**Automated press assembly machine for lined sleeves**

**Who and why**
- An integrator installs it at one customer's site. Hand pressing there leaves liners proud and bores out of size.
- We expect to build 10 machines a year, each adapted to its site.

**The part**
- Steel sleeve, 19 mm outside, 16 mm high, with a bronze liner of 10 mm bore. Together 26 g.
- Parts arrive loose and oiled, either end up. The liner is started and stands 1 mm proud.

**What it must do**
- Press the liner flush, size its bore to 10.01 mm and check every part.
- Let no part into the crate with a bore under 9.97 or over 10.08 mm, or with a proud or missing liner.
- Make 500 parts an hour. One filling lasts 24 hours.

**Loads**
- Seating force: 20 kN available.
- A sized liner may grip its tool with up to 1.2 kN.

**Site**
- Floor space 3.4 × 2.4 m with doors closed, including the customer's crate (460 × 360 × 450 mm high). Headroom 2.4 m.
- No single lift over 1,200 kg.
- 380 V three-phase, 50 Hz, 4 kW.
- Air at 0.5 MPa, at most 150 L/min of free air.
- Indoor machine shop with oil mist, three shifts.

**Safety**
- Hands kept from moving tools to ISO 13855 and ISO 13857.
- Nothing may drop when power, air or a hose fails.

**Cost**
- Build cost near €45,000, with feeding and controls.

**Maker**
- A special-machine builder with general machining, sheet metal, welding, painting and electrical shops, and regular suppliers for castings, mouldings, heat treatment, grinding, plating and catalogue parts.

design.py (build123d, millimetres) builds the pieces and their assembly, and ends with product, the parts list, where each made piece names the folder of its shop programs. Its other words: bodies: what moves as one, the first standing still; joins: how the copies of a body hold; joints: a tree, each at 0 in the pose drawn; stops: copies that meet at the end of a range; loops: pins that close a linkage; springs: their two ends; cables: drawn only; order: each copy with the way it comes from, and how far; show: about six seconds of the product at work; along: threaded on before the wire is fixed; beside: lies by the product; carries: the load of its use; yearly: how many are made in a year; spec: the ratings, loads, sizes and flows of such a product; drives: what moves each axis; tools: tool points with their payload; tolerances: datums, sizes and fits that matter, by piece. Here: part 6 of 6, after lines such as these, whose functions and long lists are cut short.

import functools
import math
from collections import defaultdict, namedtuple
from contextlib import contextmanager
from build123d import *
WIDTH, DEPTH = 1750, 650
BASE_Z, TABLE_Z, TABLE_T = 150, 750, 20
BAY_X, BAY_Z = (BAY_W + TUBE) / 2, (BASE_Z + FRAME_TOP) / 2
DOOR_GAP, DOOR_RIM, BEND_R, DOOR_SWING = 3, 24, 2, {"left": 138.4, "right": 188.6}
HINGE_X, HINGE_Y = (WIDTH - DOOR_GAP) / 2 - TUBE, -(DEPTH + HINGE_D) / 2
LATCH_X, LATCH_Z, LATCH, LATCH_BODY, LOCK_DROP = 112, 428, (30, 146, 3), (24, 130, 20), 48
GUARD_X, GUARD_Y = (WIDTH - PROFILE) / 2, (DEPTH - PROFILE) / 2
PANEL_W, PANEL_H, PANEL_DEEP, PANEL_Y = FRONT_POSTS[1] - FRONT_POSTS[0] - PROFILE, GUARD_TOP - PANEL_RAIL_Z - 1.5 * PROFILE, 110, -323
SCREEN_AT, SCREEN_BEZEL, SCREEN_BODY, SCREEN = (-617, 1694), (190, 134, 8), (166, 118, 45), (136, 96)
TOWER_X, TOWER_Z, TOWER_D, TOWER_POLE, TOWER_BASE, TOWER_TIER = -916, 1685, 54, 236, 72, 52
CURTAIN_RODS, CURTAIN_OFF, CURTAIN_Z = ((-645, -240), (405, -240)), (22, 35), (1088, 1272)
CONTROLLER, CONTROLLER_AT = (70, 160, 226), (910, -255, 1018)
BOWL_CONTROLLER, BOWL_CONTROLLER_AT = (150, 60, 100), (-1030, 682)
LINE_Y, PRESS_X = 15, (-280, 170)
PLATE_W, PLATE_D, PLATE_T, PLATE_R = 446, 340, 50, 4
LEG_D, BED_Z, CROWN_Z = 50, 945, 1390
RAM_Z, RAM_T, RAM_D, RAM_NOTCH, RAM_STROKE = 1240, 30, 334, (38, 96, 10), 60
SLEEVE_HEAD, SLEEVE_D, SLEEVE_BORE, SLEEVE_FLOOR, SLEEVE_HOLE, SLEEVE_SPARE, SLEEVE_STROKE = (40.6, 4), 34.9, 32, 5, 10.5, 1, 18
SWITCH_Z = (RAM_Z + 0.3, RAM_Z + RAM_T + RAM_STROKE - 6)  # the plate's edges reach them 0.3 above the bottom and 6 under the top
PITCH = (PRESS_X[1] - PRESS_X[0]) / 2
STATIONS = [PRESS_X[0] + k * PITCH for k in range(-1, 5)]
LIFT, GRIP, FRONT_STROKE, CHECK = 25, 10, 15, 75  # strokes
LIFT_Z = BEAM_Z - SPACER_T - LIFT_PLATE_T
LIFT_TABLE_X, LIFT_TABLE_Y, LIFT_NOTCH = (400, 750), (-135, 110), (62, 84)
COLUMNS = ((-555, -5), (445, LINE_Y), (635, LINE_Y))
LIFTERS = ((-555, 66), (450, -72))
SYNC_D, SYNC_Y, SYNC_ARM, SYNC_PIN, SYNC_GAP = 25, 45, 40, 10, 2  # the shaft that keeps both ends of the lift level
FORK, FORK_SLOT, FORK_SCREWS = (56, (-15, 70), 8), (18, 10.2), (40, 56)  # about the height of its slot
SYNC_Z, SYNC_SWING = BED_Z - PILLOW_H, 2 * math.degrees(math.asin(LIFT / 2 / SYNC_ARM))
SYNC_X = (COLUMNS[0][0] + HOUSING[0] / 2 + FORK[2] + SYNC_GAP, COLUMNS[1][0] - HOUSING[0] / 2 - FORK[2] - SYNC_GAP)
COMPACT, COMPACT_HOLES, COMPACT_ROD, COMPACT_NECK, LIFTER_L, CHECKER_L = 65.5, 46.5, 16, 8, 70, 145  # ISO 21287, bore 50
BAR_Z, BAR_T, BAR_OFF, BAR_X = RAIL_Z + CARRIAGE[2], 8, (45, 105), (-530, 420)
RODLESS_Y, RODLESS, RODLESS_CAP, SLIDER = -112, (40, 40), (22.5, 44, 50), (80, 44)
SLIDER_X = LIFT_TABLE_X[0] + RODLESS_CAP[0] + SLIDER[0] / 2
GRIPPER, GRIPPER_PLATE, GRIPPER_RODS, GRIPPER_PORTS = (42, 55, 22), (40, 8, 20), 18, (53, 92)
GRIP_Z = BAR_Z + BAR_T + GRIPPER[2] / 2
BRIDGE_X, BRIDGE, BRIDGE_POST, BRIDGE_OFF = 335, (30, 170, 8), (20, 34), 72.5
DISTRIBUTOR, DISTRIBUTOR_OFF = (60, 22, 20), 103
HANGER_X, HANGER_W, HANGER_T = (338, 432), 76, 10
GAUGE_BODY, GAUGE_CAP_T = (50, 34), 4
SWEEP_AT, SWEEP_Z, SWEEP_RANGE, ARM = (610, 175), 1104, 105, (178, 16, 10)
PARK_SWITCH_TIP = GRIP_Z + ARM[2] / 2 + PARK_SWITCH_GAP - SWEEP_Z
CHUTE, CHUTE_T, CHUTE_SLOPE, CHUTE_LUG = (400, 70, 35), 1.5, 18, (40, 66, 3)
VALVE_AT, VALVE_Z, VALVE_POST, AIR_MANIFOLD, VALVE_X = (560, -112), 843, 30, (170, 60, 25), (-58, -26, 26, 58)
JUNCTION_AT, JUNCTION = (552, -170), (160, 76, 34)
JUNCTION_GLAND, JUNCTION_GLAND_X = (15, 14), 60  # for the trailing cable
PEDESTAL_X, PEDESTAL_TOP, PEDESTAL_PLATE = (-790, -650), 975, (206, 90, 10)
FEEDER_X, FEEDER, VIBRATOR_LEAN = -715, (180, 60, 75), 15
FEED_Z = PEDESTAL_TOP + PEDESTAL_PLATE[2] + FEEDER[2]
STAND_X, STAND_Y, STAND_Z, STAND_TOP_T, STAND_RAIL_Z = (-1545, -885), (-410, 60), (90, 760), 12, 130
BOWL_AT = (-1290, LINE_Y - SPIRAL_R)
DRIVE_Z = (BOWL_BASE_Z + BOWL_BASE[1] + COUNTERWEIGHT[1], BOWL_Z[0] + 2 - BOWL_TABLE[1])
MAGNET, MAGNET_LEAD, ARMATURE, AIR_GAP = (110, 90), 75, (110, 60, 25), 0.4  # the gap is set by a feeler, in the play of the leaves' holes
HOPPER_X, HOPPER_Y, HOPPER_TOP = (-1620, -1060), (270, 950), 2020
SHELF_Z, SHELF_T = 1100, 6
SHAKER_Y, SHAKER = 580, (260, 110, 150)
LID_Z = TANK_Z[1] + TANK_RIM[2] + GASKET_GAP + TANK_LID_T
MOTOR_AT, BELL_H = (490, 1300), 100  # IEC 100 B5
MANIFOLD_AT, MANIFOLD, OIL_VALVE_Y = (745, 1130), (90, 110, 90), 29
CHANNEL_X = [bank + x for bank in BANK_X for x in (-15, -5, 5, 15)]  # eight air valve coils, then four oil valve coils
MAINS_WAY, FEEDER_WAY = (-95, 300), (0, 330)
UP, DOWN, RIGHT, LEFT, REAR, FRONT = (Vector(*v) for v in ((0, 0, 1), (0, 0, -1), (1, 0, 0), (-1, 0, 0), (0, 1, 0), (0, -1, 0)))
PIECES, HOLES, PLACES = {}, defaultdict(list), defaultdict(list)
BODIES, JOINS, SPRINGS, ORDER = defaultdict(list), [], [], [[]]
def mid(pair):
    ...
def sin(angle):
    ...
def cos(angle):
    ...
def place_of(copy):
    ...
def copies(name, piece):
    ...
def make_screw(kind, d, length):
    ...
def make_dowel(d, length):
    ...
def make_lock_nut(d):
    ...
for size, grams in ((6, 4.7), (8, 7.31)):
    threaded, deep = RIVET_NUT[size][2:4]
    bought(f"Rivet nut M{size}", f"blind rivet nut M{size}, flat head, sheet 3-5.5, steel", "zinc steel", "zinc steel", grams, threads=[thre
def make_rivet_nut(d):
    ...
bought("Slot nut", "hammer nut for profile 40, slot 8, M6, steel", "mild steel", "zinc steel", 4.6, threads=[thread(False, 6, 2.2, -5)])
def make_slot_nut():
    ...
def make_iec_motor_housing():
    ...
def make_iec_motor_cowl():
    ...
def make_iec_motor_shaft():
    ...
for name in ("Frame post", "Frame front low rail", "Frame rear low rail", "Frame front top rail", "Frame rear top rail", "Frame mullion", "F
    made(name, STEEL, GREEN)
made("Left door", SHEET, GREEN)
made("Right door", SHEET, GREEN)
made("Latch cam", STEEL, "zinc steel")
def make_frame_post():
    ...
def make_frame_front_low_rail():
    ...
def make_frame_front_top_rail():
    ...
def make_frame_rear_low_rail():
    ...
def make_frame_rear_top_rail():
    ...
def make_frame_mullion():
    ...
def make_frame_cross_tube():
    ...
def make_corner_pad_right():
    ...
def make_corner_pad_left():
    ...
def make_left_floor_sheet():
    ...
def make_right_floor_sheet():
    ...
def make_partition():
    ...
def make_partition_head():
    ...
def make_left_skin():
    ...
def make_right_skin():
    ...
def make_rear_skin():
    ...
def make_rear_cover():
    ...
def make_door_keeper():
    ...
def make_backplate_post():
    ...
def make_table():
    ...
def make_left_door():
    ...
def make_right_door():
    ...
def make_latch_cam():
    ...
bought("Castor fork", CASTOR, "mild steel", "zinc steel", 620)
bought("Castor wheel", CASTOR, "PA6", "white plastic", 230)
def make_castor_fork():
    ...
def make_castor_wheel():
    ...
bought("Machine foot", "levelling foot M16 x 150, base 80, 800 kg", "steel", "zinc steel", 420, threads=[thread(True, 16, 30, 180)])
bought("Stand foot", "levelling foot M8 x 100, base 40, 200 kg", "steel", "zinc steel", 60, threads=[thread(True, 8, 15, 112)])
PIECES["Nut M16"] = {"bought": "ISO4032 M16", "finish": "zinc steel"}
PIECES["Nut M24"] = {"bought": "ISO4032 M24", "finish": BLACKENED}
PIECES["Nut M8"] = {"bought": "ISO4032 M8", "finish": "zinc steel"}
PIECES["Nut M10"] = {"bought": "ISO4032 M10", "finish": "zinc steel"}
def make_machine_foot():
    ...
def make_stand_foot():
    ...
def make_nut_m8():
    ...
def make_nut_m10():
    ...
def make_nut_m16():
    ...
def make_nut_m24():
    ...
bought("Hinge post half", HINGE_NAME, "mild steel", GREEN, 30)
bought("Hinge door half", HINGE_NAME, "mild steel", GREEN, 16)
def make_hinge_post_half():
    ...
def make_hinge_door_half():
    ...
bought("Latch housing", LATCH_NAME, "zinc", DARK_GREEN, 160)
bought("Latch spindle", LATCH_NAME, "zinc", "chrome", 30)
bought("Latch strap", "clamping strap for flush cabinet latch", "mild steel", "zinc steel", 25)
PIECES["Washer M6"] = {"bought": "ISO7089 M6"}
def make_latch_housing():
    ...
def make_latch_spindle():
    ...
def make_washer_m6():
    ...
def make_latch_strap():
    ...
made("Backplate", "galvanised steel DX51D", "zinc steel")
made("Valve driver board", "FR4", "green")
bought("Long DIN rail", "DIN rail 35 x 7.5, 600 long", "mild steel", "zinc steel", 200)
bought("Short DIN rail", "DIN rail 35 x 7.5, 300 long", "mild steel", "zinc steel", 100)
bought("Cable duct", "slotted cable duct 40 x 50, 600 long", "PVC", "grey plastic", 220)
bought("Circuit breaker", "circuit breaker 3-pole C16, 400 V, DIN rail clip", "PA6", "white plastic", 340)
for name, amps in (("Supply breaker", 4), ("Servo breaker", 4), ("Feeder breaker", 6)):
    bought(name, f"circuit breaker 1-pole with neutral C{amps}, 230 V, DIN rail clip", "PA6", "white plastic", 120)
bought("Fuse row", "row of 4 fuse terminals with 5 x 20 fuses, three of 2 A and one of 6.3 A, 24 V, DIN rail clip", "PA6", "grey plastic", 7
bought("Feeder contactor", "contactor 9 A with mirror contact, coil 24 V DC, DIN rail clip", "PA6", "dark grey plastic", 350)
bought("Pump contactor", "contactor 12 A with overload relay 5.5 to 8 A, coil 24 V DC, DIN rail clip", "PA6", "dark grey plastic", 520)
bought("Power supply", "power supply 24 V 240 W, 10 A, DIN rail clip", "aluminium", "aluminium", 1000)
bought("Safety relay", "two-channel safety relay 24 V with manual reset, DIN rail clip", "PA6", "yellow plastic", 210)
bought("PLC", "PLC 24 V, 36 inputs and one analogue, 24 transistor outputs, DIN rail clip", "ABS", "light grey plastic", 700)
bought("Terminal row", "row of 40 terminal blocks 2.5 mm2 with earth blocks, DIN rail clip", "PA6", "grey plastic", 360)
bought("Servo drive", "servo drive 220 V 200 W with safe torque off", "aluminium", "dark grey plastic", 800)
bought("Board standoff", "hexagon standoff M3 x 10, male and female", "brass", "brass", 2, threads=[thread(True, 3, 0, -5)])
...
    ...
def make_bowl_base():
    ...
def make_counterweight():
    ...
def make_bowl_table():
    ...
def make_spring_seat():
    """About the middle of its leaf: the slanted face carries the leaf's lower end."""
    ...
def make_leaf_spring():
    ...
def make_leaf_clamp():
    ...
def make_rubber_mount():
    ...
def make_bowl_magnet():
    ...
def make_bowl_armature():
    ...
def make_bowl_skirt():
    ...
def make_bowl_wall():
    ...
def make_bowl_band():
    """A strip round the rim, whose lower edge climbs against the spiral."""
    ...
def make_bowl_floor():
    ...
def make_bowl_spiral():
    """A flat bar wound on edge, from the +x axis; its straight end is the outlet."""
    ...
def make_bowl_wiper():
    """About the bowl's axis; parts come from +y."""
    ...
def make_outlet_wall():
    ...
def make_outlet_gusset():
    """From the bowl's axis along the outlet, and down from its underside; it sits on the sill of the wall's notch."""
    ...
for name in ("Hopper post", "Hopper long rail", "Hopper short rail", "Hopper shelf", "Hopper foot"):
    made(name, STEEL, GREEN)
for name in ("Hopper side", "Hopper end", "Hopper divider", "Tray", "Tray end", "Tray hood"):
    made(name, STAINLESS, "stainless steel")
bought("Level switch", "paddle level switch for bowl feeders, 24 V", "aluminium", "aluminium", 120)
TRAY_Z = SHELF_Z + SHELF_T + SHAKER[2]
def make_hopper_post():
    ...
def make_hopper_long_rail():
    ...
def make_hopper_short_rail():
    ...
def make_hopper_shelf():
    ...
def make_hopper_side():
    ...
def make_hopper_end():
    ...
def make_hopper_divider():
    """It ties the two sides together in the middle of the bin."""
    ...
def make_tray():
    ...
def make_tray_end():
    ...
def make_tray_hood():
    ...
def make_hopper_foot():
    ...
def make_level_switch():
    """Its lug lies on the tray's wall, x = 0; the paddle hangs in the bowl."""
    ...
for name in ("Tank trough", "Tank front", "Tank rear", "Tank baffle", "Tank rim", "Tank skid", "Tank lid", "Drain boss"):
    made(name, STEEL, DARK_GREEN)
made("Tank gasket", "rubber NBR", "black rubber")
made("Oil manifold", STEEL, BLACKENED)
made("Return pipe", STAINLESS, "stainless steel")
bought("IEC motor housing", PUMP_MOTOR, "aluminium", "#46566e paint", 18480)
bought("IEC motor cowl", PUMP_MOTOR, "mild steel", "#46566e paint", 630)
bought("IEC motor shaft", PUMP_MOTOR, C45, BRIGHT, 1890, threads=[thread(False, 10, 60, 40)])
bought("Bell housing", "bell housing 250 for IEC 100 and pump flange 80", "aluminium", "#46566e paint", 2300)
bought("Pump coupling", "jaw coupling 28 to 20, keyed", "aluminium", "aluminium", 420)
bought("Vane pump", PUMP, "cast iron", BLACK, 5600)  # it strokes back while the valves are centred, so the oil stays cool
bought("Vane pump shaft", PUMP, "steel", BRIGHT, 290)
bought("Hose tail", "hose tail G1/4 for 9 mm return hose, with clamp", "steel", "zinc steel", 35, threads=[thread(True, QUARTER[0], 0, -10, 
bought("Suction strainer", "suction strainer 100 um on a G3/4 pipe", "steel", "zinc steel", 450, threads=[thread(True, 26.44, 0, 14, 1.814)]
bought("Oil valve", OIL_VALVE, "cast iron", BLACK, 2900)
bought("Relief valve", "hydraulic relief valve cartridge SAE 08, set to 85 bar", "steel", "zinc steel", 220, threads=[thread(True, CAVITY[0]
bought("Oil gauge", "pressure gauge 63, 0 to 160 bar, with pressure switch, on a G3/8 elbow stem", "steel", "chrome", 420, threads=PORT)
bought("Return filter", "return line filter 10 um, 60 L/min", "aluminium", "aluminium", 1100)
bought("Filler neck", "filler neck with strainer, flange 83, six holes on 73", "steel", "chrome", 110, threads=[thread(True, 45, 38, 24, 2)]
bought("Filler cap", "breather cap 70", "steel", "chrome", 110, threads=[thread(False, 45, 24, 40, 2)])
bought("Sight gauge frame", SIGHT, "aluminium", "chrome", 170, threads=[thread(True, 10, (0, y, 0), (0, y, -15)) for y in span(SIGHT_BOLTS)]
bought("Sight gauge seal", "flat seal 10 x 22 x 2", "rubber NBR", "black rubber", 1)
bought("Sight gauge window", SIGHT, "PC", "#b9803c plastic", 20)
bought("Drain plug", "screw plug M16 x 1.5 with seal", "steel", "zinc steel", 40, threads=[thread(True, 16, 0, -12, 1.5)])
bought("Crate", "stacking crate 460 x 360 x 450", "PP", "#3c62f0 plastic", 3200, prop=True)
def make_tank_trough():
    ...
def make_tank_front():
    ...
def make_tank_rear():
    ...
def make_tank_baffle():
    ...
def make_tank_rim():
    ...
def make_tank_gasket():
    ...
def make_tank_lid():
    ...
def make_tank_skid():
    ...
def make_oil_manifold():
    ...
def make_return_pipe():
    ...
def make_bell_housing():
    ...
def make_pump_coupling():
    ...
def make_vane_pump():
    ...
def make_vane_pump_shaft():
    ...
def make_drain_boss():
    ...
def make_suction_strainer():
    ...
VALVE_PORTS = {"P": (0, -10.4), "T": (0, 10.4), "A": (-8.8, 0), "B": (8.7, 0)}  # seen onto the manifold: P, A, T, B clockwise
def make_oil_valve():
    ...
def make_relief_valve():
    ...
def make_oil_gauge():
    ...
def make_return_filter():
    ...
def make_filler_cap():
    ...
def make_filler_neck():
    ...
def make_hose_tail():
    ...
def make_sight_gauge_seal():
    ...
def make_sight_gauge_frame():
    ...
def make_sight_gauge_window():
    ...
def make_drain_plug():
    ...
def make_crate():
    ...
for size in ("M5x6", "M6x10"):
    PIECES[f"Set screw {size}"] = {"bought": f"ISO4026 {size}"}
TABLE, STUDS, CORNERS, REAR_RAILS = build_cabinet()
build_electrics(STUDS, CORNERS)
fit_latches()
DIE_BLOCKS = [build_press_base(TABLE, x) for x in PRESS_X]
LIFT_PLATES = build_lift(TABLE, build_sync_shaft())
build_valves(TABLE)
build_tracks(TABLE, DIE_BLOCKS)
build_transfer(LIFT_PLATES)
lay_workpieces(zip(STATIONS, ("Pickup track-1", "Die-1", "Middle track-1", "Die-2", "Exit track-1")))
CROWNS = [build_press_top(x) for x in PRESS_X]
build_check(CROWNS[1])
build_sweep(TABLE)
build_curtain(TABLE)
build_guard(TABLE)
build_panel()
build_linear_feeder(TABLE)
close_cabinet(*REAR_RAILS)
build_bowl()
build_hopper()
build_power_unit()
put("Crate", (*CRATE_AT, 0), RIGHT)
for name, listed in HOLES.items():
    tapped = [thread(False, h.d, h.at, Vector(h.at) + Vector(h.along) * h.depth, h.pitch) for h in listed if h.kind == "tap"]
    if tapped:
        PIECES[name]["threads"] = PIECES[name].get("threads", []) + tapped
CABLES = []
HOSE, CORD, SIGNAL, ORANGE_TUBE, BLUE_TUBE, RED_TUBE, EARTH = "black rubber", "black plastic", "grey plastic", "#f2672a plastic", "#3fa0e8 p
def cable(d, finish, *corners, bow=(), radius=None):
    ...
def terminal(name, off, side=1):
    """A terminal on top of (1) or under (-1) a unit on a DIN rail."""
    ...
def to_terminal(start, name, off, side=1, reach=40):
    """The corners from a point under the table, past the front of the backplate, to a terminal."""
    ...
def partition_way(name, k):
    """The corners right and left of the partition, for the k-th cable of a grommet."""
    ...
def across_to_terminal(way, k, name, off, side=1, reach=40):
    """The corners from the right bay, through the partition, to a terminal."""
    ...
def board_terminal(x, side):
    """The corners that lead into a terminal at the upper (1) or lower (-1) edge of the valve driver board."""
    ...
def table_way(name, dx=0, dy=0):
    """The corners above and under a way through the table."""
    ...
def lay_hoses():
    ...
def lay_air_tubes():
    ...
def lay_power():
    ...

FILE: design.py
def lay_signals():
    lid = Vector(*JUNCTION_AT, TABLE_Z + JUNCTION[2])
    back = Vector(lid.X, lid.Y + JUNCTION[1] / 2, lid.Z - 6)
    for off in VALVE_X:
        plug = Vector(VALVE_AT[0] + off, VALVE_AT[1] - AIR_MANIFOLD[1] / 2 - 26, VALVE_Z + AIR_MANIFOLD[2] + 33)
        cable(4, RED_TUBE, plug, plug + FRONT * 24, (plug.X, plug.Y - 24, 840), (plug.X, lid.Y + 25, 820), (plug.X, lid.Y + 25, lid.Z))
        plug += REAR * (AIR_MANIFOLD[1] + 52)
        cable(4, RED_TUBE, plug, plug + REAR * 18, (plug.X, plug.Y + 18, back.Z), (plug.X, back.Y, back.Z))
    reeds = ((("lift", (LIFTERS[1][0] + COMPACT / 2, LIFTERS[1][1] + 9, LIFT_Z - 55)), ("lift", (LIFTERS[1][0] + 52, LIFTERS[1][1] + 9, LIFT_Z - 55)), (492, -20, 925), (492, -20, back.Z)),
             (("lift", (mid(LIFT_TABLE_X), RODLESS_Y - 17, LIFT_Z + 24)), ("lift", (mid(LIFT_TABLE_X), -170, LIFT_Z + 24)), (490, -215, 930), (468, -170, 850), (468, -90, 810), (500, -90, back.Z)))
    for k, corners in enumerate(reeds):
        cable(3, SIGNAL, *corners, back + LEFT * (60 - 10 * k))
    reed = Vector(LIFTERS[0][0] - COMPACT / 2, LIFTERS[0][1] - 9, LIFT_Z - 55)
    above, under = table_way("left", 10, -5)
    cable(3, SIGNAL, ("lift", reed), ("lift", reed + LEFT * 25), (-620, -60, 880), (above.X, above.Y, 850), *to_terminal(under, "PLC", 26, 1, 30))
    entry = Vector(lid.X, lid.Y, TABLE_Z + GROMMET_LIP + 1)
    ends = board_terminal(CHANNEL_X[3], -1)  # its cores fan out to both banks of air valve terminals
    cable(9, SIGNAL, entry + LEFT * 7, table_way("box", -7)[1] + DOWN * 170, *partition_way("box", 0), (ends[0].X, 40, ends[0].Z), *ends)
    cable(9, SIGNAL, entry + RIGHT * 7, table_way("box", 7)[1] + DOWN * 140, *across_to_terminal("box", 1, "PLC", 30, -1, 38))
    for k, (x, z) in enumerate((x, z) for x in PRESS_X for z in SWITCH_Z):
        tail = Vector(x, LINE_Y + PLATE_D / 2 + 44, z)
        above, under = table_way("middle", 6 * k - 9)
        cable(4, CORD, tail, tail + REAR * (24 + 8 * (k % 2)), (x + 10, 258, 1150), (above.X, 258, 900), above, under, *across_to_terminal("sensors", k, "PLC", 70 + 8 * k, 1, 30))
    reed = Vector(STATIONS[4], LINE_Y + COMPACT / 2, CROWN_Z - 100)
    above, under = table_way("rear", 0, -11)
    cable(3, SIGNAL, reed, reed + REAR * 16, reed + Vector(45, 30, -10), (430, 200, 1190), (440, 200, 940), (above.X, above.Y, 860), under, *across_to_terminal("sensors", 4, "PLC", 50, 1, 30))
    tail, lead = ((place_of("Gauge sensor-1") * Pos(0, 0, z)).position for z in (46, 76))
    above, under = table_way("rear", -8, -9)
    cable(3, SIGNAL, ("plunger", tail), ("plunger", lead), (500, 130, 1270), (450, 195, 1230), (450, 195, 940), (above.X, above.Y, 850), under, *across_to_terminal("sensors", 5, "PLC", 56, 1, 30), radius=30)
    tail = place_of("Park switch-1").position + UP * (PARK_SWITCH_TIP + 45)
    above, under = table_way("rear", -8, 9)
    cable(4, CORD, tail, tail + UP * 30, (tail.X, 265, tail.Z + 30), (tail.X + 10, 265, 960), (above.X, 260, 880), above, under, *across_to_terminal("sensors", 6, "PLC", 62, 1, 30))
    sensor = place_of("Part sensor-1").position + REAR * PART_SENSOR[2] / 2 + Vector(-cos(CHUTE_SLOPE), 0, sin(CHUTE_SLOPE)) * PART_SENSOR[0] / 2
    above, under = table_way("rear", 0, 11)
    cable(3, SIGNAL, sensor, sensor + Vector(-16, 0, 5), (775, 90, 1000), (770, 200, 900), above, under, *across_to_terminal("sensors", 7, "PLC", 42, 1, 30))
    sensor = place_of("Part sensor-2").position + REAR * PART_SENSOR[2] / 2 + DOWN * PART_SENSOR[1] / 2
    above, under = table_way("left", -10, 8)
    cable(3, SIGNAL, ("track", sensor), ("track", sensor + DOWN * 60), (-860, 40, 900), (above.X, above.Y, 860), *to_terminal(under, "PLC", 34, 1, 30))
    for (x, y), way, dy, off in zip(CURTAIN_RODS, ("left", "right"), (8, -9), (-7, 7)):
        plug = Vector(x + CURTAIN_OFF[0] + 14, y + CURTAIN_OFF[1] - 10, CURTAIN_Z[0])
        above, under = table_way(way, 9, dy)
        slack = [(plug.X + 10, plug.Y, 900), (plug.X + 5, plug.Y - 25, 775), (above.X - 60, -250, 775), (above.X, above.Y, 830)] if x > 0 else [(plug.X - 20, plug.Y + 20, 930), above + UP * 60]
        inside = [under, *across_to_terminal("box", 2, "Safety relay", off, 1, 34)] if x > 0 else to_terminal(under, "Safety relay", off, 1, 34)
        cable(6, ORANGE_TUBE if x > 0 else CORD, plug, plug + DOWN * 60, *slack, *inside)
    above, under = table_way("left", 0, -6)
    inner = PANEL_WAY + UP * 40
    cable(10, ORANGE_TUBE, inner, PANEL_WAY + DOWN * 60, (-690, -215, 1380), (-680, -190, 1250), (above.X, above.Y, 1000), *to_terminal(under, "Terminal row", -60, 1, 45), radius=120)
    for place in PLACES["Contact block"]:
        end = place.position + REAR * 46
        cable(3, "blue plastic", inner, inner + UP * 14 + REAR * 14, end + REAR * 42, end)
    screen = Vector(SCREEN_AT[0], PANEL_Y + SCREEN_BODY[2], SCREEN_AT[1] - 40)
    cable(5, SIGNAL, inner, inner + UP * 40, screen + REAR * 36, screen)
    foot_of_pole = Vector(TOWER_X, -GUARD_Y + 10, TOWER_Z + 20)
    cable(5, CORD, inner, inner + UP * 60, TOWER_WAY + RIGHT * 35, TOWER_WAY + LEFT * 60, foot_of_pole + REAR * 45, foot_of_pole)
    for load, off in (("PLC", -70), ("Safety relay", 0)):
        start, end = terminal("Terminal row", 60 - off / 2), terminal(load, off, -1)
        cable(7, "blue plastic", start, start + UP * 35, (start.X, 205, 415), (end.X, 205, 465), end + DOWN * 32, end)


def lay_grip_leads():
    """The rear leads cross along the bridge; the trailing cable hangs beside the grip tubes."""
    top, hub = GRIP_Z + GRIPPER[2] / 2, place_of("Sensor distributor-1").position + UP * DISTRIBUTOR[2]
    for v in SIDES:
        for k, x in enumerate(STATIONS[:-1]):
            y, z, side = LINE_Y + v * (86 + 3.1 * k), top + 16, BRIDGE_X - BRIDGE[0] / 2 - 11 - 3.1 * k
            over = [(side, y, z), (side, 2 * LINE_Y - y - 4, z + 3)] if v > 0 else []
            end = hub + Vector(5 * k - 18, 5 * v, 0)
            cable(3, SIGNAL, *(("carriage", p) for p in ((x + 17, y, top), (x + 17, y, z), *over, (end.X, end.Y, z), end)))
    plug, lid = hub + RIGHT * 10, Vector(*JUNCTION_AT, TABLE_Z + JUNCTION[2])
    cable(6, SIGNAL, ("carriage", plug), ("carriage", plug + UP * 55), ("carriage", (plug.X + 45, -150, 1150)), ("carriage", (plug.X + 65, -178, 1060)), (565, -205, 945), (680, -225, 875), (lid.X + JUNCTION_GLAND_X, lid.Y, 840), lid + Vector(JUNCTION_GLAND_X, 0, JUNCTION_GLAND[1]), radius=40)


def lay_feeder_cords():
    low = CONTROLLER_AT[2] - CONTROLLER[2] / 2
    skin = Vector(-SKIN_X, *FEEDER_WAY)
    deck = STAND_Z[1] + STAND_TOP_T
    coil = Vector(BOWL_AT[0], BOWL_AT[1] + MAGNET[1] / 2, DRIVE_Z[1] - ARMATURE[2] - 45)
    lead = coil + REAR * (MAGNET_LEAD - MAGNET[1] / 2)
    vibrator = Vector(FEEDER_X - 30, LINE_Y - FEEDER[1] / 2, PEDESTAL_TOP + PEDESTAL_PLATE[2] + 22)
    up_left = table_way("left", -2, 10)
    ends = (lambda under: [under, *across_to_terminal("feeders", 0, "Feeder contactor", 5, -1, 40)],
            lambda under: [under + DOWN * 40, *partition_way("feeders", 1), up_left[1] + DOWN * 60, (up_left[0].X, up_left[0].Y, vibrator.Z), vibrator],
            lambda under: [under + DOWN * 80, *partition_way("feeders", 2), skin + RIGHT * 200 + FRONT * 6, skin + LEFT * 150 + FRONT * 6, (lead.X, lead.Y, deck - 300), lead, coil])
    gland = Vector(CONTROLLER_AT[0] + 5, CONTROLLER_AT[1] + 14, low)
    above, under = table_way("right", -10, 6)
    cable(4, SIGNAL, gland, gland + DOWN * 48, (above.X, above.Y, 838), under, *across_to_terminal("feeders", 3, "PLC", -20, -1, 30))  # run signals for bowl and track
    for k, onward_from in enumerate(ends):  # supply, linear vibrator and bowl magnet
        gland = Vector(CONTROLLER_AT[0] + 5, CONTROLLER_AT[1] + 30 + 18 * k, low)
        above, under = table_way("right", -10 + 8 * k, -4 - 3 * (k == 1))
        cable(7, CORD, gland, gland + DOWN * (55 + 8 * k), (above.X, above.Y, 830 - 6 * k), *onward_from(under))
    box = Vector(BOWL_CONTROLLER_AT[0], STAND_Y[0] - BOWL_CONTROLLER[1] / 2, BOWL_CONTROLLER_AT[1] - BOWL_CONTROLLER[2] / 2)
    contactor = terminal("Feeder contactor", -11, -1)
    cable(7, CORD, box + RIGHT * 40, box + RIGHT * 40 + DOWN * 260, (-1010, -150, 260), skin + LEFT * 120 + REAR * 6, skin + RIGHT * 120 + REAR * 6, (contactor.X, 150, 470), contactor + DOWN * 40, contactor, radius=90)
    output = terminal("PLC", -10, -1)  # run signal for the hopper
    cable(4, SIGNAL, box + RIGHT * 58, box + RIGHT * 58 + DOWN * 250, (-1000, -150, 275), skin + LEFT * 110 + UP * 8, skin + RIGHT * 120 + UP * 8, (output.X, 130, 475), output + DOWN * 30, output, radius=60)
    shaker = Vector(mid(HOPPER_X) + SHAKER[1] / 2, SHAKER_Y + 30, SHELF_Z + SHELF_T + 35)
    turn = shaker + RIGHT * 70  # the cord passes beside the leaf spring
    cable(7, CORD, box, box + DOWN * 330, (turn.X, 190, 300), (turn.X, 200, turn.Z), turn, shaker, radius=150)
    switch = place_of("Level switch-1").position + Vector(-30, 3, -8)
    cable(4, CORD, box + LEFT * 40, box + LEFT * 40 + DOWN * 200, (switch.X, 150, 420), (switch.X, 170, switch.Z), ("tray", switch + REAR * 30), ("tray", switch), radius=90)


lay_hoses()
lay_air_tubes()
lay_power()
lay_signals()
lay_grip_leads()
lay_feeder_cords()


if __name__ == "__main__":
    assembly = Compound(children=[
        *copies("Frame front low rail", make_frame_front_low_rail()),  # Frame front low rail
        *copies("Frame mullion", make_frame_mullion()),  # Frame mullion
        *copies("Frame front top rail", make_frame_front_top_rail()),  # Frame front top rail
        *copies("Frame post", make_frame_post()),  # Frame post
        *copies("Frame cross tube", make_frame_cross_tube()),  # Frame cross tube
        *copies("Frame rear low rail", make_frame_rear_low_rail()),  # Frame rear low rail
        *copies("Frame rear top rail", make_frame_rear_top_rail()),  # Frame rear top rail
        *copies("Left floor sheet", make_left_floor_sheet()),  # Left floor sheet
        *copies("Corner pad right", make_corner_pad_right()),  # Corner pad right
        *copies("Corner pad left", make_corner_pad_left()),  # Corner pad left
        *copies("Door keeper", make_door_keeper()),  # Door keeper
        *copies("Right floor sheet", make_right_floor_sheet()),  # Right floor sheet
        *copies("Left skin", make_left_skin()),  # Left skin
        *copies("Right skin", make_right_skin()),  # Right skin
        *copies("Rear skin", make_rear_skin()),  # Rear skin
        *copies("Backplate post", make_backplate_post()),  # Backplate post
        *copies("Cabinet earth stud", make_cabinet_earth_stud()),  # Cabinet earth stud
        *copies("Partition head", make_partition_head()),  # Partition head
        *copies("Left door", make_left_door()),  # Left door
        *copies("Hinge post half", make_hinge_post_half()),  # Hinge post half
        *copies("Hinge door half", make_hinge_door_half()),  # Hinge door half
        *copies("Right door", make_right_door()),  # Right door
        *copies("Grommet", make_grommet()),  # Grommet
        *copies("Castor fork", make_castor_fork()),  # Castor fork
        *copies("Castor wheel", make_castor_wheel()),  # Castor wheel
        *copies("Cap screw M8x16", make_screw("Cap", 8, 16)),  # Cap screw M8x16
        *copies("Machine foot", make_machine_foot()),  # Machine foot
        *copies("Nut M16", make_nut_m16()),  # Nut M16
        *copies("Rivet nut M8", make_rivet_nut(8)),  # Rivet nut M8
        *copies("Table", make_table()),  # Table
        *copies("Countersunk screw M8x40", make_screw("Countersunk", 8, 40)),  # Countersunk screw M8x40
        *copies("Table grommet", make_table_grommet()),  # Table grommet
        *copies("Mains gland", make_mains_gland()),  # Mains gland
        *copies("Isolator handle", make_isolator_handle()),  # Isolator handle
        *copies("Gland nut", make_gland_nut()),  # Gland nut
        *copies("Isolator", make_isolator()),  # Isolator
        *copies("Backplate", make_backplate()),  # Backplate
        *copies("Long DIN rail", make_long_din_rail()),  # Long DIN rail
        *copies("Cap screw M4x8", make_screw("Cap", 4, 8)),  # Cap screw M4x8
        *copies("Circuit breaker", make_circuit_breaker()),  # Circuit breaker
        *copies("Supply breaker", make_supply_breaker()),  # Supply breaker
        *copies("Servo breaker", make_servo_breaker()),  # Servo breaker
        *copies("Feeder breaker", make_feeder_breaker()),  # Feeder breaker
        *copies("Pump contactor", make_pump_contactor()),  # Pump contactor
        *copies("Feeder contactor", make_feeder_contactor()),  # Feeder contactor
        *copies("Power supply", make_power_supply()),  # Power supply
        *copies("Fuse row", make_fuse_row()),  # Fuse row
        *copies("Safety relay", make_safety_relay()),  # Safety relay
        *copies("PLC", make_plc()),  # PLC
        *copies("Short DIN rail", make_short_din_rail()),  # Short DIN rail
        *copies("Terminal row", make_terminal_row()),  # Terminal row
        *copies("Cable duct", make_cable_duct()),  # Cable duct
        *copies("Servo drive", make_servo_drive()),  # Servo drive
        *copies("Board standoff", make_board_standoff()),  # Board standoff
        *copies("Valve driver board", make_valve_driver_board()),  # Valve driver board
        *copies("Cap screw M3x6", make_screw("Cap", 3, 6)),  # Cap screw M3x6
        *copies("Earth stud", make_earth_stud()),  # Earth stud
        *copies("Cap screw M6x12", make_screw("Cap", 6, 12)),  # Cap screw M6x12
        *copies("Latch housing", make_latch_housing()),  # Latch housing
        *copies("Latch spindle", make_latch_spindle()),  # Latch spindle
        *copies("Latch strap", make_latch_strap()),  # Latch strap
        *copies("Latch cam", make_latch_cam()),  # Latch cam
        *copies("Washer M6", make_washer_m6()),  # Washer M6
        *copies("Cap screw M6x12 with thread lock", make_screw("Cap", 6, 12)),  # Cap screw M6x12 with thread lock
        *copies("Bed", make_bed()),  # Bed
        *copies("Press post", make_press_post()),  # Press post
        *copies("Press leg", make_press_leg()),  # Press leg
        *copies("Lower shoe", make_lower_shoe()),  # Lower shoe
        *copies("Dowel pin 10x60", make_dowel(10, 60)),  # Dowel pin 10x60
        *copies("Cap screw M12x50", make_screw("Cap", 12, 50)),  # Cap screw M12x50
        *copies("Die block", make_die_block()),  # Die block
        *copies("Die", make_die()),  # Die
        *copies("Cap screw M6x50 with thread lock", make_screw("Cap", 6, 50)),  # Cap screw M6x50 with thread lock
        *copies("Dowel pin 8x50", make_dowel(8, 50)),  # Dowel pin 8x50
        *copies("Cap screw M8x35", make_screw("Cap", 8, 35)),  # Cap screw M8x35
        *copies("Cap screw M16x45", make_screw("Cap", 16, 45)),  # Cap screw M16x45
        *copies("Pillow block", make_pillow_block()),  # Pillow block
        *copies("Pillow block ring", make_pillow_block_ring()),  # Pillow block ring
        *copies("Cap screw M8x20", make_screw("Cap", 8, 20)),  # Cap screw M8x20
        *copies("Sync shaft", make_sync_shaft()),  # Sync shaft
        *copies("Set screw M5x6", make_screw("Set", 5, 6)),  # Set screw M5x6
        *copies("Sync lever", make_sync_lever()),  # Sync lever
        *copies("Dowel pin 8x36", make_dowel(8, 36)),  # Dowel pin 8x36
        *copies("Lift yoke", make_lift_yoke()),  # Lift yoke
        *copies("Bush housing", make_bush_housing()),  # Bush housing
        *copies("Cap screw M6x25", make_screw("Cap", 6, 25)),  # Cap screw M6x25
        *copies("Lift bush", make_lift_bush()),  # Lift bush
        *copies("Sync fork", make_sync_fork()),  # Sync fork
        *copies("Cap screw M6x16 with thread lock", make_screw("Cap", 6, 16)),  # Cap screw M6x16 with thread lock
        *copies("Lift cylinder body", make_lift_cylinder_body()),  # Lift cylinder body
        *copies("Lift cylinder rod", make_lift_cylinder_rod()),  # Lift cylinder rod
        *copies("Countersunk screw M8x25", make_screw("Countersunk", 8, 25)),  # Countersunk screw M8x25
        *copies("Flow control", make_flow_control()),  # Flow control
        *copies("Lift pillar", make_lift_pillar()),  # Lift pillar
        *copies("Guide column", make_guide_column()),  # Guide column
        *copies("Left lift base", make_left_lift_base()),  # Left lift base
        *copies("Countersunk screw M10x40", make_screw("Countersunk", 10, 40)),  # Countersunk screw M10x40
        *copies("Dowel pin 10x30", make_dowel(10, 30)),  # Dowel pin 10x30
        *copies("Lift table", make_lift_table()),  # Lift table
        *copies("Right lift base", make_right_lift_base()),  # Right lift base
        *copies("Valve post", make_valve_post()),  # Valve post
        *copies("Air manifold", make_air_manifold()),  # Air manifold
        *copies("Air valve", make_air_valve()),  # Air valve
        *copies("Air valve coil", make_air_valve_coil()),  # Air valve coil
        *copies("Cap screw M8x45", make_screw("Cap", 8, 45)),  # Cap screw M8x45
        *copies("Junction box", make_junction_box()),  # Junction box
        *copies("Cap screw M5x20", make_screw("Cap", 5, 20)),  # Cap screw M5x20
        *copies("Pickup track", make_pickup_track()),  # Pickup track
        *copies("Dowel pin 6x24", make_dowel(6, 24)),  # Dowel pin 6x24
        *copies("Pickup nest", make_pickup_nest()),  # Pickup nest
        *copies("Button screw M4x10", make_screw("Button", 4, 10)),  # Button screw M4x10
        *copies("Middle track", make_middle_track()),  # Middle track
        *copies("Exit track", make_exit_track()),  # Exit track
        *copies("Chute", make_chute()),  # Chute
        *copies("Chute lug", make_chute_lug()),  # Chute lug
        *copies("Chute prop", make_chute_prop()),  # Chute prop
        *copies("Chute deflector", make_chute_deflector()),  # Chute deflector
        *copies("Cap screw M6x16", make_screw("Cap", 6, 16)),  # Cap screw M6x16
        *copies("Part sensor", make_part_sensor()),  # Part sensor
        *copies("Cap screw M3x16", make_screw("Cap", 3, 16)),  # Cap screw M3x16
        *copies("Lock nut M3", make_lock_nut(3)),  # Lock nut M3
        *copies("Short spacer", make_short_spacer()),  # Short spacer
        *copies("Long spacer", make_long_spacer()),  # Long spacer
        *copies("Lift beam", make_lift_beam()),  # Lift beam
        *copies("Profile rail", make_profile_rail()),  # Profile rail
        *copies("Rail carriage", make_rail_carriage()),  # Rail carriage
        *copies("Cap screw M4x16", make_screw("Cap", 4, 16)),  # Cap screw M4x16
        *copies("Advance cylinder body", make_advance_cylinder_body()),  # Advance cylinder body
        *copies("Advance cylinder slider", make_advance_cylinder_slider()),  # Advance cylinder slider
        *copies("Dowel pin 8x20", make_dowel(8, 20)),  # Dowel pin 8x20
        *copies("Cap screw M5x60", make_screw("Cap", 5, 60)),  # Cap screw M5x60
        *copies("Front carriage bar", make_front_carriage_bar()),  # Front carriage bar
        *copies("Dowel pin 4x12", make_dowel(4, 12)),  # Dowel pin 4x12
        *copies("Front grip cylinder body", make_front_grip_cylinder_body()),  # Front grip cylinder body
        *copies("Front grip cylinder rod", make_front_grip_cylinder_rod()),  # Front grip cylinder rod
        *copies("Cap screw M4x30", make_screw("Cap", 4, 30)),  # Cap screw M4x30
        *copies("Air plug", make_air_plug()),  # Air plug
        *copies("Finger", make_finger()),  # Finger
        *copies("Countersunk screw M3x12 with thread lock", make_screw("Countersunk", 3, 12)),  # Countersunk screw M3x12 with thread lock
        *copies("Cap screw M4x12", make_screw("Cap", 4, 12)),  # Cap screw M4x12
        *copies("Rear carriage bar", make_rear_carriage_bar()),  # Rear carriage bar
        *copies("Rear grip cylinder body", make_rear_grip_cylinder_body()),  # Rear grip cylinder body
        *copies("Rear grip cylinder rod", make_rear_grip_cylinder_rod()),  # Rear grip cylinder rod
        *copies("Bridge post", make_bridge_post()),  # Bridge post
        *copies("Bridge", make_bridge()),  # Bridge
        *copies("Cap screw M5x50", make_screw("Cap", 5, 50)),  # Cap screw M5x50
        *copies("Air splitter", make_air_splitter()),  # Air splitter
        *copies("Cap screw M4x35", make_screw("Cap", 4, 35)),  # Cap screw M4x35
        *copies("Sensor distributor", make_sensor_distributor()),  # Sensor distributor
        *copies("Workpiece", make_workpiece()),  # Workpiece
        *copies("Workpiece liner", make_workpiece_liner()),  # Workpiece liner
        *copies("Moving plate", make_moving_plate()),  # Moving plate
        *copies("Guide bush", make_guide_bush()),  # Guide bush
        *copies("Upper shoe", make_upper_shoe()),  # Upper shoe
        *copies("Cap screw M12x35", make_screw("Cap", 12, 35)),  # Cap screw M12x35
        *copies("Backing plate", make_backing_plate()),  # Backing plate
        *copies("Punch", make_punch()),  # Punch
        *copies("Punch holder", make_punch_holder()),  # Punch holder
        *copies("Stripper", make_stripper()),  # Stripper
        *copies("Crown", make_crown()),  # Crown
        *copies("Cylinder head", make_cylinder_head()),  # Cylinder head
        *copies("Cylinder cap", make_cylinder_cap()),  # Cylinder cap
        *copies("Cylinder barrel", make_cylinder_barrel()),  # Cylinder barrel
        *copies("Piston rod", make_piston_rod()),  # Piston rod
        *copies("Cylinder tie rod", make_cylinder_tie_rod()),  # Cylinder tie rod
        *copies("Rod nut", make_rod_nut()),  # Rod nut
        *copies("Rod coupling", make_rod_coupling()),  # Rod coupling
        *copies("Cap screw M10x35", make_screw("Cap", 10, 35)),  # Cap screw M10x35
        *copies("Nut M24", make_nut_m24()),  # Nut M24
        *copies("Stroke nut", make_stroke_nut()),  # Stroke nut
        *copies("Rod cover", make_rod_cover()),  # Rod cover
        *copies("Rod cover cap", make_rod_cover_cap()),  # Rod cover cap
        *copies("Button screw M5x10", make_screw("Button", 5, 10)),  # Button screw M5x10
        *copies("Burst valve", make_burst_valve()),  # Burst valve
        *copies("Hose elbow", make_hose_elbow()),  # Hose elbow
        *copies("Hose end", make_hose_end()),  # Hose end
        *copies("Switch bar", make_switch_bar()),  # Switch bar
        *copies("Proximity switch", make_proximity_switch()),  # Proximity switch
        *copies("Sizing mandrel", make_sizing_mandrel()),  # Sizing mandrel
        *copies("Die spring", make_die_spring()),  # Die spring
        *copies("Stripper sleeve", make_stripper_sleeve()),  # Stripper sleeve
        *copies("Mandrel holder", make_mandrel_holder()),  # Mandrel holder
        *copies("Check hanger", make_check_hanger()),  # Check hanger
        *copies("Check cylinder body", make_check_cylinder_body()),  # Check cylinder body
        *copies("Check cylinder rod", make_check_cylinder_rod()),  # Check cylinder rod
        *copies("Gauge holder", make_gauge_holder()),  # Gauge holder
        *copies("Gauge spring", make_gauge_spring()),  # Gauge spring
        *copies("Plug gauge", make_plug_gauge()),  # Plug gauge
        *copies("Gauge cap", make_gauge_cap()),  # Gauge cap
        *copies("Countersunk screw M4x12 with thread lock", make_screw("Countersunk", 4, 12)),  # Countersunk screw M4x12 with thread lock
        *copies("Stripper spring", make_stripper_spring()),  # Stripper spring
        *copies("Gauge stripper plate", make_gauge_stripper_plate()),  # Gauge stripper plate
        *copies("Shoulder screw", make_shoulder_screw()),  # Shoulder screw
        *copies("Gauge sensor", make_gauge_sensor()),  # Gauge sensor
        *copies("Cap screw M8x25", make_screw("Cap", 8, 25)),  # Cap screw M8x25
        *copies("Sweep post", make_sweep_post()),  # Sweep post
        *copies("Sweep plate", make_sweep_plate()),  # Sweep plate
        *copies("Park switch", make_park_switch()),  # Park switch
        *copies("Sweep motor", make_sweep_motor()),  # Sweep motor
        *copies("Sweep motor shaft", make_sweep_motor_shaft()),  # Sweep motor shaft
        *copies("Sweep arm", make_sweep_arm()),  # Sweep arm
        *copies("Set screw M6x10", make_screw("Set", 6, 10)),  # Set screw M6x10
        *copies("Curtain foot", make_curtain_foot()),  # Curtain foot
        *copies("Curtain rod", make_curtain_rod()),  # Curtain rod
        *copies("Countersunk screw M8x30", make_screw("Countersunk", 8, 30)),  # Countersunk screw M8x30
        *copies("Curtain clamp", make_curtain_clamp()),  # Curtain clamp
        *copies("Curtain sender", make_curtain_sender()),  # Curtain sender
        *copies("Cap screw M6x30", make_screw("Cap", 6, 30)),  # Cap screw M6x30
        *copies("Curtain receiver", make_curtain_receiver()),  # Curtain receiver
        *copies("Guard front sill", make_guard_front_sill()),  # Guard front sill
        *copies("Guard panel post", make_guard_panel_post()),  # Guard panel post
        *copies("Cap screw M8x50", make_screw("Cap", 8, 50)),  # Cap screw M8x50
        *copies("Guard post", make_guard_post()),  # Guard post
        *copies("Guard side post", make_guard_side_post()),  # Guard side post
        *copies("Panel rail", make_panel_rail()),  # Panel rail
        *copies("Guard front rail", make_guard_front_rail()),  # Guard front rail
        *copies("End cap", make_end_cap()),  # End cap
        *copies("Guard cross rail", make_guard_cross_rail()),  # Guard cross rail
        *copies("Side pane", make_side_pane()),  # Side pane
        *copies("Guard rear sill", make_guard_rear_sill()),  # Guard rear sill
        *copies("Rear left pane", make_rear_left_pane()),  # Rear left pane
        *copies("Rear middle pane", make_rear_middle_pane()),  # Rear middle pane
        *copies("Rear right pane", make_rear_right_pane()),  # Rear right pane
        *copies("Guard rear rail", make_guard_rear_rail()),  # Guard rear rail
        *copies("Guard side rail", make_guard_side_rail()),  # Guard side rail
        *copies("Slot nut", make_slot_nut()),  # Slot nut
        *copies("Corner bracket", make_corner_bracket()),  # Corner bracket
        *copies("Guard side sill", make_guard_side_sill()),  # Guard side sill
        *copies("Sill bracket", make_sill_bracket()),  # Sill bracket
        *copies("Panel box", make_panel_box()),  # Panel box
        *copies("Touch screen case", make_touch_screen_case()),  # Touch screen case
        *copies("Touch screen glass", make_touch_screen_glass()),  # Touch screen glass
        *copies("Clinch nut M4", make_clinch_nut_m4()),  # Clinch nut M4
        *copies("Button ring", make_button_ring()),  # Button ring
        *copies("Start button", make_start_button()),  # Start button
        *copies("Contact block", make_contact_block()),  # Contact block
        *copies("Reset button", make_reset_button()),  # Reset button
        *copies("Selector", make_selector()),  # Selector
        *copies("Pump button", make_pump_button()),  # Pump button
        *copies("Stop collar", make_stop_collar()),  # Stop collar
        *copies("Emergency stop button", make_emergency_stop_button()),  # Emergency stop button
        *copies("Small grommet", make_small_grommet()),  # Small grommet
        *copies("Button screw M6x10", make_screw("Button", 6, 10)),  # Button screw M6x10
        *copies("Panel lid", make_panel_lid()),  # Panel lid
        *copies("Button screw M4x6", make_screw("Button", 4, 6)),  # Button screw M4x6
        *copies("Tower bracket", make_tower_bracket()),  # Tower bracket
        *copies("Tower pole", make_tower_pole()),  # Tower pole
        *copies("Tower base", make_tower_base()),  # Tower base
        *copies("Tower green lamp", make_tower_green_lamp()),  # Tower green lamp
        *copies("Tower red lamp", make_tower_red_lamp()),  # Tower red lamp
        *copies("Controller case", make_controller_case()),  # Controller case
        *copies("Controller front", make_controller_front()),  # Controller front
        *copies("Controller knobs", make_controller_knobs()),  # Controller knobs
        *copies("Pedestal", make_pedestal()),  # Pedestal

        *copies("Pedestal plate", make_pedestal_plate()),  # Pedestal plate
        *copies("Linear vibrator base", make_linear_vibrator_base()),  # Linear vibrator base
        *copies("Linear vibrator top", make_linear_vibrator_top()),  # Linear vibrator top
        *copies("Cap screw M5x16 with thread lock", make_screw("Cap", 5, 16)),  # Cap screw M5x16 with thread lock
        *copies("Rear cheek", make_rear_cheek()),  # Rear cheek
        *copies("Hold-down", make_hold_down()),  # Hold-down
        *copies("Feed track floor", make_feed_track_floor()),  # Feed track floor
        *copies("Front cheek", make_front_cheek()),  # Front cheek
        *copies("Button screw M4x35", make_screw("Button", 4, 35)),  # Button screw M4x35
        *copies("Lock nut M4", make_lock_nut(4)),  # Lock nut M4
        *copies("Cap screw M3x40", make_screw("Cap", 3, 40)),  # Cap screw M3x40
        *copies("Cap screw M6x35 with thread lock", make_screw("Cap", 6, 35)),  # Cap screw M6x35 with thread lock
        *copies("Rivet nut M6", make_rivet_nut(6)),  # Rivet nut M6
        *copies("Partition", make_partition()),  # Partition
        *copies("Button screw M6x20", make_screw("Button", 6, 20)),  # Button screw M6x20
        *copies("Rear cover", make_rear_cover()),  # Rear cover
        *copies("Air regulator", make_air_regulator()),  # Air regulator
        *copies("Dump valve", make_dump_valve()),  # Dump valve
        *copies("Stand post", make_stand_post()),  # Stand post
        *copies("Stand rail", make_stand_rail()),  # Stand rail
        *copies("Stand low cross rail", make_stand_low_cross_rail()),  # Stand low cross rail
        *copies("Stand top", make_stand_top()),  # Stand top
        *copies("Countersunk screw M8x25 with thread lock", make_screw("Countersunk", 8, 25)),  # Countersunk screw M8x25 with thread lock
        *copies("Stand foot", make_stand_foot()),  # Stand foot
        *copies("Nut M8", make_nut_m8()),  # Nut M8
        *copies("Stand top cross rail", make_stand_top_cross_rail()),  # Stand top cross rail
        *copies("Cap screw M8x40", make_screw("Cap", 8, 40)),  # Cap screw M8x40
        *copies("Stand controller case", make_stand_controller_case()),  # Stand controller case
        *copies("Stand controller knobs", make_stand_controller_knobs()),  # Stand controller knobs
        *copies("Stand grommet", make_stand_grommet()),  # Stand grommet
        *copies("Bowl base", make_bowl_base()),  # Bowl base
        *copies("Counterweight", make_counterweight()),  # Counterweight
        *copies("Countersunk screw M10x40 with thread lock", make_screw("Countersunk", 10, 40)),  # Countersunk screw M10x40 with thread lock
        *copies("Spring seat", make_spring_seat()),  # Spring seat
        *copies("Rubber mount", make_rubber_mount()),  # Rubber mount
        *copies("Bowl magnet", make_bowl_magnet()),  # Bowl magnet
        *copies("Bowl armature", make_bowl_armature()),  # Bowl armature
        *copies("Cap screw M8x20 with thread lock", make_screw("Cap", 8, 20)),  # Cap screw M8x20 with thread lock
        *copies("Bowl table", make_bowl_table()),  # Bowl table
        *copies("Countersunk screw M8x30 with thread lock", make_screw("Countersunk", 8, 30)),  # Countersunk screw M8x30 with thread lock
        *copies("Leaf spring", make_leaf_spring()),  # Leaf spring
        *copies("Leaf clamp", make_leaf_clamp()),  # Leaf clamp
        *copies("Cap screw M10x25 with thread lock", make_screw("Cap", 10, 25)),  # Cap screw M10x25 with thread lock
        *copies("Bowl skirt", make_bowl_skirt()),  # Bowl skirt
        *copies("Button screw M5x10 with thread lock", make_screw("Button", 5, 10)),  # Button screw M5x10 with thread lock
        *copies("Bowl floor", make_bowl_floor()),  # Bowl floor
        *copies("Bowl spiral", make_bowl_spiral()),  # Bowl spiral
        *copies("Bowl wall", make_bowl_wall()),  # Bowl wall
        *copies("Bowl band", make_bowl_band()),  # Bowl band
        *copies("Outlet gusset", make_outlet_gusset()),  # Outlet gusset
        *copies("Outlet wall", make_outlet_wall()),  # Outlet wall
        *copies("Bowl wiper", make_bowl_wiper()),  # Bowl wiper
        *copies("Button screw M8x16 with thread lock", make_screw("Button", 8, 16)),  # Button screw M8x16 with thread lock
        *copies("Hopper post", make_hopper_post()),  # Hopper post
        *copies("Hopper short rail", make_hopper_short_rail()),  # Hopper short rail
        *copies("Hopper long rail", make_hopper_long_rail()),  # Hopper long rail
        *copies("Hopper shelf", make_hopper_shelf()),  # Hopper shelf
        *copies("Hopper end", make_hopper_end()),  # Hopper end
        *copies("Hopper side", make_hopper_side()),  # Hopper side
        *copies("Hopper divider", make_hopper_divider()),  # Hopper divider
        *copies("Hopper foot", make_hopper_foot()),  # Hopper foot
        *copies("Tray", make_tray()),  # Tray
        *copies("Tray end", make_tray_end()),  # Tray end
        *copies("Hopper vibrator base", make_hopper_vibrator_base()),  # Hopper vibrator base
        *copies("Hopper vibrator top", make_hopper_vibrator_top()),  # Hopper vibrator top
        *copies("Button screw M6x12 with thread lock", make_screw("Button", 6, 12)),  # Button screw M6x12 with thread lock
        *copies("Tray hood", make_tray_hood()),  # Tray hood
        *copies("Level switch", make_level_switch()),  # Level switch
        *copies("Tank trough", make_tank_trough()),  # Tank trough
        *copies("Tank baffle", make_tank_baffle()),  # Tank baffle
        *copies("Tank front", make_tank_front()),  # Tank front
        *copies("Tank rear", make_tank_rear()),  # Tank rear
        *copies("Tank rim", make_tank_rim()),  # Tank rim
        *copies("Tank skid", make_tank_skid()),  # Tank skid
        *copies("Drain boss", make_drain_boss()),  # Drain boss
        *copies("Drain plug", make_drain_plug()),  # Drain plug
        *copies("Sight gauge seal", make_sight_gauge_seal()),  # Sight gauge seal
        *copies("Sight gauge frame", make_sight_gauge_frame()),  # Sight gauge frame
        *copies("Sight gauge window", make_sight_gauge_window()),  # Sight gauge window
        *copies("Nut M10", make_nut_m10()),  # Nut M10
        *copies("Tank gasket", make_tank_gasket()),  # Tank gasket
        *copies("Tank lid", make_tank_lid()),  # Tank lid
        *copies("Bell housing", make_bell_housing()),  # Bell housing
        *copies("Vane pump", make_vane_pump()),  # Vane pump
        *copies("Vane pump shaft", make_vane_pump_shaft()),  # Vane pump shaft
        *copies("Cap screw M8x25 with thread lock", make_screw("Cap", 8, 25)),  # Cap screw M8x25 with thread lock
        *copies("Suction strainer", make_suction_strainer()),  # Suction strainer
        *copies("Pump coupling", make_pump_coupling()),  # Pump coupling
        *copies("IEC motor housing", make_iec_motor_housing()),  # IEC motor housing
        *copies("IEC motor cowl", make_iec_motor_cowl()),  # IEC motor cowl
        *copies("IEC motor shaft", make_iec_motor_shaft()),  # IEC motor shaft
        *copies("Cap screw M12x25", make_screw("Cap", 12, 25)),  # Cap screw M12x25
        *copies("Oil manifold", make_oil_manifold()),  # Oil manifold
        *copies("Hose tail", make_hose_tail()),  # Hose tail
        *copies("Oil valve", make_oil_valve()),  # Oil valve
        *copies("Cap screw M5x90", make_screw("Cap", 5, 90)),  # Cap screw M5x90
        *copies("Relief valve", make_relief_valve()),  # Relief valve
        *copies("Oil gauge", make_oil_gauge()),  # Oil gauge
        *copies("Return filter", make_return_filter()),  # Return filter
        *copies("Return pipe", make_return_pipe()),  # Return pipe
        *copies("Filler neck", make_filler_neck()),  # Filler neck
        *copies("Cap screw M5x10", make_screw("Cap", 5, 10)),  # Cap screw M5x10
        *copies("Filler cap", make_filler_cap()),  # Filler cap
        *copies("Cap screw M6x20", make_screw("Cap", 6, 20)),  # Cap screw M6x20
        *copies("Crate", make_crate()),  # Crate
    ])

FINGERS = [(f"{word} finger {k + 1}", word.title(), k, v) for word, v in (("front", -1), ("rear", 1)) for k in range(5)]


def axis(name, kind, base, moves, at, way, travel, **more):
    return {"name": name, "type": kind, "on": base, "moves": moves, "at": list(at), "axis": list(way), **({"range": list(travel)} if travel else {}), **more}


def drive(joint, fixed, moving, rated, peak, speed, **more):
    return {"joint": joint, "by": [fixed, moving], "rated": rated, "peak": peak, "speed": speed, **more}


def fingers(value):
    return {name: value for name, *_ in FINGERS}


product = {
    "name": "Twin hydraulic press assembly machine with finger transfer robot",
    "yearly": 10,
    "pieces": PIECES,
    "bodies": dict(BODIES),
    "joins": JOINS,
    "joints": [
        # The stroke nuts set the bottom of each stroke; 60 mm of the cylinders' 150 are in use.
        *[axis(f"press {k + 1}", "slide", "frame", f"ram {k + 1}", (x, LINE_Y, RAM_Z), UP, (0, RAM_STROKE)) for k, x in enumerate(PRESS_X)],
        axis("lift", "slide", "frame", "lift", (*COLUMNS[1], LIFT_Z), UP, (0, LIFT)),
        axis("advance", "slide", "lift", "carriage", (SLIDER_X, RODLESS_Y, BAR_Z), RIGHT, (0, PITCH)),
        # With no part between them, the front fingers go 5 mm further
        *[axis(name, "slide", "carriage", name, (STATIONS[k], LINE_Y + v * BAR_OFF[0], GRIP_Z), FRONT * v, (0, GRIP)) for name, _, k, v in FINGERS],
        axis("check", "slide", "frame", "plunger", (STATIONS[4], LINE_Y, CROWN_Z - HANGER_T - CHECKER_L), DOWN, (0, CHECK), after=GAUGED),  # they give way during its last 15 mm, not before
        # The part pushes the two strippers and the plug back against their springs.
        axis("sizing stripper", "slide", "ram 2", "sizing stripper", (PRESS_X[1], LINE_Y, HOLDER_Z), DOWN, (-SLEEVE_SPARE, SLEEVE_STROKE), after={"press 2": RAM_STROKE}, holds_by="load"),
        axis("gauge", "slide", "plunger", "gauge", (STATIONS[4], LINE_Y, GAUGE_Z - GAUGE_BODY[1]), UP, (0, GAUGE_GIVE), holds_by="load"),
        axis("gauge stripper", "slide", "plunger", "gauge stripper", (STATIONS[4], LINE_Y, GAUGE_Z - GAUGE_BODY[1]), UP, (0, PAD_GIVE), holds_by="load"),
        axis("sync shaft", "hinge", "frame", "sync shaft", (mid(SYNC_X), SYNC_Y, SYNC_Z), LEFT, (0, SYNC_SWING)),
        # The PLC lets the sweep swing only while the carriage is back and down, and the transfer move only while the rams are up and the sweep is parked.
        # A part that fails the gauge, or is missed by its fingers, stops the machine under the red lamp until it is taken out.
        axis("sweep", "hinge", "frame", "sweep", (*SWEEP_AT, SWEEP_Z), UP, (0, SWEEP_RANGE)),
        axis("pump", "hinge", "frame", "pump", (*MOTOR_AT, LID_Z + BELL_H), UP, None),
        # On their leaning leaves bowl, track and tray also rise by a quarter to a half of their throw, which ends where the leaves' force stops it
        axis("bowl", "hinge", "frame", "bowl", (*BOWL_AT, mid(DRIVE_Z)), UP, (-0.15, 0.15)),
        axis("track", "slide", "frame", "track", (FEEDER_X, LINE_Y, FEED_Z), RIGHT, (-0.5, 0.5)),
        axis("tray", "slide", "frame", "tray", (mid(HOPPER_X), SHAKER_Y, TRAY_Z), FRONT, (-0.5, 0.5)),
        *[axis(f"{word} door", "hinge", "frame", f"{word} door", (u * HINGE_X, HINGE_Y, BAY_Z), UP * u, (0, DOOR_SWING[word]), after={f"{word} latch": 90}, holds_by="hand") for word, u in (("left", -1), ("right", 1))],
        *[axis(f"{word} latch", "hinge", f"{word} door", f"{word} latch", (u * LATCH_X, -DEPTH / 2, LATCH_Z - LOCK_DROP), FRONT * u, (0, 90), holds_by=[f"Latch housing-{k}", f"Latch spindle-{k}"]) for word, u, k in (("left", -1, 1), ("right", 1, 2))],
    ],
    "loops": [{"between": ["lift", "sync shaft"], "type": "slot", "at": list(pin + RIGHT * u * (SYNC_GAP + FORK[2] / 2)), "axis": list(RIGHT), "along": list(REAR)} for u, pin in zip(SIDES, SYNC_PINS)],
    "stops": [
        {"joint": "sizing stripper", "at": SLEEVE_STROKE, "between": ["Stripper sleeve-1", "Mandrel holder-1"]},
        {"joint": "gauge", "at": 0, "between": ["Plug gauge-1", "Gauge cap-1"]},
        {"joint": "gauge stripper", "at": 0, "between": ["Shoulder screw-1", "Gauge holder-1"]},
        *[{"joint": f"press {k}", "at": at, "between": [f"{piece}-{k}", f"Cylinder cap-{k}"]} for k in (1, 2) for at, piece in ((0, "Stroke nut"), (RAM_STROKE, "Piston rod"))],
        *[{"joint": "lift", "at": at, "between": ["Lift cylinder body-2", "Lift cylinder rod-2"]} for at in (0, LIFT)],
        *[{"joint": "advance", "at": at, "between": ["Advance cylinder slider-1", "Advance cylinder body-1"]} for at in (0, PITCH)],
        *[{"joint": name, "at": GRIP, "between": [f"Finger-{k + 1}", f"Workpiece-{k + 1}"]} for name, _, k, v in FINGERS if v < 0],
        *[{"joint": f"{word} door", "at": DOOR_SWING[word], "between": [f"{word.title()} door-1", post]} for word, post in (("left", "Stand post-2"), ("right", "Frame post-2"))],
        *[{"joint": f"{word} door", "at": 0, "between": [f"{word.title()} door-1", f"Door keeper-{k}"]} for word, k in (("left", 1), ("right", 2))],
    ],
    # Oil at 7 MPa, air at 0.5 MPa
    "drives": [
        # What holds a ram is no brake but the pilot check plate under its valve
        *[drive(f"press {k}", f"Cylinder barrel-{k}", f"Piston rod-{k}", 26000, 26000, 48, brake=True) for k in (1, 2)],
        drive("lift", "Lift cylinder rod-2", "Lift cylinder body-2", 980, 980, 100),
        drive("advance", "Advance cylinder body-1", "Advance cylinder slider-1", 245, 245, 400),
        *[drive(name, f"{word} grip cylinder body-{k + 1}", f"{word} grip cylinder rod-{k + 1}", *[78 if v < 0 else 110] * 2, 100) for name, word, k, v in FINGERS],
        drive("check", "Check cylinder body-1", "Check cylinder rod-1", 980, 980, 200),
        drive("sweep", "Sweep motor-1", "Sweep motor shaft-1", 5, 15, 360),
        drive("pump", "IEC motor housing-1", "IEC motor shaft-1", 20, 46, 8580),
        drive("bowl", "Bowl magnet-1", "Bowl armature-1", 25, 25, 47),
        drive("track", "Linear vibrator base-1", "Linear vibrator top-1", 150, 150, 157),
        drive("tray", "Hopper vibrator base-1", "Hopper vibrator top-1", 150, 150, 157),
    ],
    "tools": [{"on": "Finger-7", "at": [STATIONS[1], LINE_Y + GRIP + 15, GRIP_Z], "payload_kg": 0.1}],
    "carries": [{"on": ["Hopper side-1", "Hopper side-2"], "newtons": 5000}],  # the bin brim full: 155 L of parts
    "springs": SPRINGS,
    # Supply: 380 V three-phase, 16 A, by the mains cord, the isolator and the C16 breaker; earth on its own stud.
    #   Pump motor, 6.6 A: contactor with overload relay, 4 x 1.5 mm2 through the rear cover.
    # 220 V, phase to neutral, in three branches: C4 to the power supply; C4 to the servo drive (motor and encoder cables by the rear table way);
    #   C6 and the feeder contactor to the twin controller (bowl magnet, linear vibrator) and the stand's controller (hopper vibrator, level switch).
    # 24 V, 10 A, from the power supply through the fuse row: 2 A each for the PLC, the panel with its tower, and the sensors; 6.3 A for the safety relay.
    #   PLC inputs: four ram switches (middle way), reed switches of both lift cylinders, advance and check, the fingers' (distributor and junction box:
    #   five for gripping, the open ones in series), gauge sensor, park switch, chute and track sensors, oil and air pressure, buttons.
    #   PLC outputs: twelve valve coils, servo, tower, and a run signal for each feeder; a full track stops the bowl.
    # 24 V safe, 6 A, through the safety relay, which the emergency stop and the light curtain open: both contactors' coils, the servo's safe torque off,
    #   the dump valve, and the valve driver board with four oil valve coils (1.25 A each, two at a time) and eight air valve coils (0.13 A).
    #   Without current all valves centre: the check plates hold the rams, and lift, carriage, fingers and gauge stay where they are.
    # Air, 0.5 MPa: regulator, dump valve, valve bank, then lift, advance, grip and check cylinders. Without current the dump valve shuts off the supply
    #   and vents the bank; to clear a jam it is padlocked, and the manual overrides let the air out of each cylinder.
    # Oil: the pump's compensator holds 7 MPa, the relief valve opens at 8.5; manifold, four hoses, and back through the return filter.
    "cables": CABLES,
    "order": ORDER[0],
    "show": [
        {"move": {"press 1": SLEEVE_STROKE, "press 2": SLEEVE_STROKE, "sizing stripper": SLEEVE_STROKE}, "seconds": 0.4},
        {"move": {"press 1": RAM_STROKE, "press 2": RAM_STROKE, "bowl": 0.15, "track": 0.5, "tray": 0.5}, "seconds": 0.9},
        {"move": {**fingers(GRIP), "bowl": -0.15, "track": -0.5, "tray": -0.5}, "seconds": 0.2},
        {"move": {"lift": LIFT}, "seconds": 0.3},
        {"move": {"advance": PITCH}, "seconds": 0.7},
        {"move": {"lift": 0}, "seconds": 0.3},
        {"move": {**fingers(0), "bowl": 0, "track": 0, "tray": 0}, "seconds": 0.2},
        {"move": {"lift": LIFT}, "seconds": 0.3},
        {"move": {"advance": 0}, "seconds": 0.7},
        {"move": {"lift": 0}, "seconds": 0.3},
        {"move": {"press 1": SLEEVE_STROKE, "press 2": SLEEVE_STROKE, "check": CHECK - GAUGED["gauge stripper"]}, "seconds": 0.9},
        {"move": {"press 1": 0, "press 2": 0, "sizing stripper": 0, "check": CHECK, **GAUGED}, "seconds": 0.4},
        {"move": {"check": CHECK - GAUGED["gauge stripper"], "gauge": 0, "gauge stripper": 0}, "seconds": 0.1},
        {"move": {"check": 0, "sweep": SWEEP_RANGE}, "seconds": 0.4},
        {"move": {"sweep": 0}, "seconds": 0.3},
    ],
    # Each tool is closed on a setting pin and screwed tight; then its dowel holes are reamed through both pieces.
    "tolerances": {"together": [["Bed", "Lower shoe"], ["Moving plate", "Upper shoe"]]},
    "beside": ["Crate-1"],
    "spec": {
        "grams": 1350000, "volts": 380, "watts": 4000,
        # The tank breathes through its filler cap, and bears only the head of its oil.
        "loads": [{"in": "Tank lid-1", "bar": 0.05}, {"in": "Tank trough-1", "bar": 0.05}, *[{"in": copy, "bar": 70} for copy in ("Oil manifold-1", "Cylinder barrel-1", "Cylinder barrel-2")]],
        "flows": [{"of": "oil", "bar": 70, "bore": 6, "in": [*MANIFOLD_AT, LID_Z + 16], "out": [MANIFOLD_AT[0], MANIFOLD_AT[1] + v * (OIL_VALVE_Y + VALVE_PORTS["P"][1]), LID_Z + MANIFOLD[2] + 10]} for v in SIDES],
    },
}
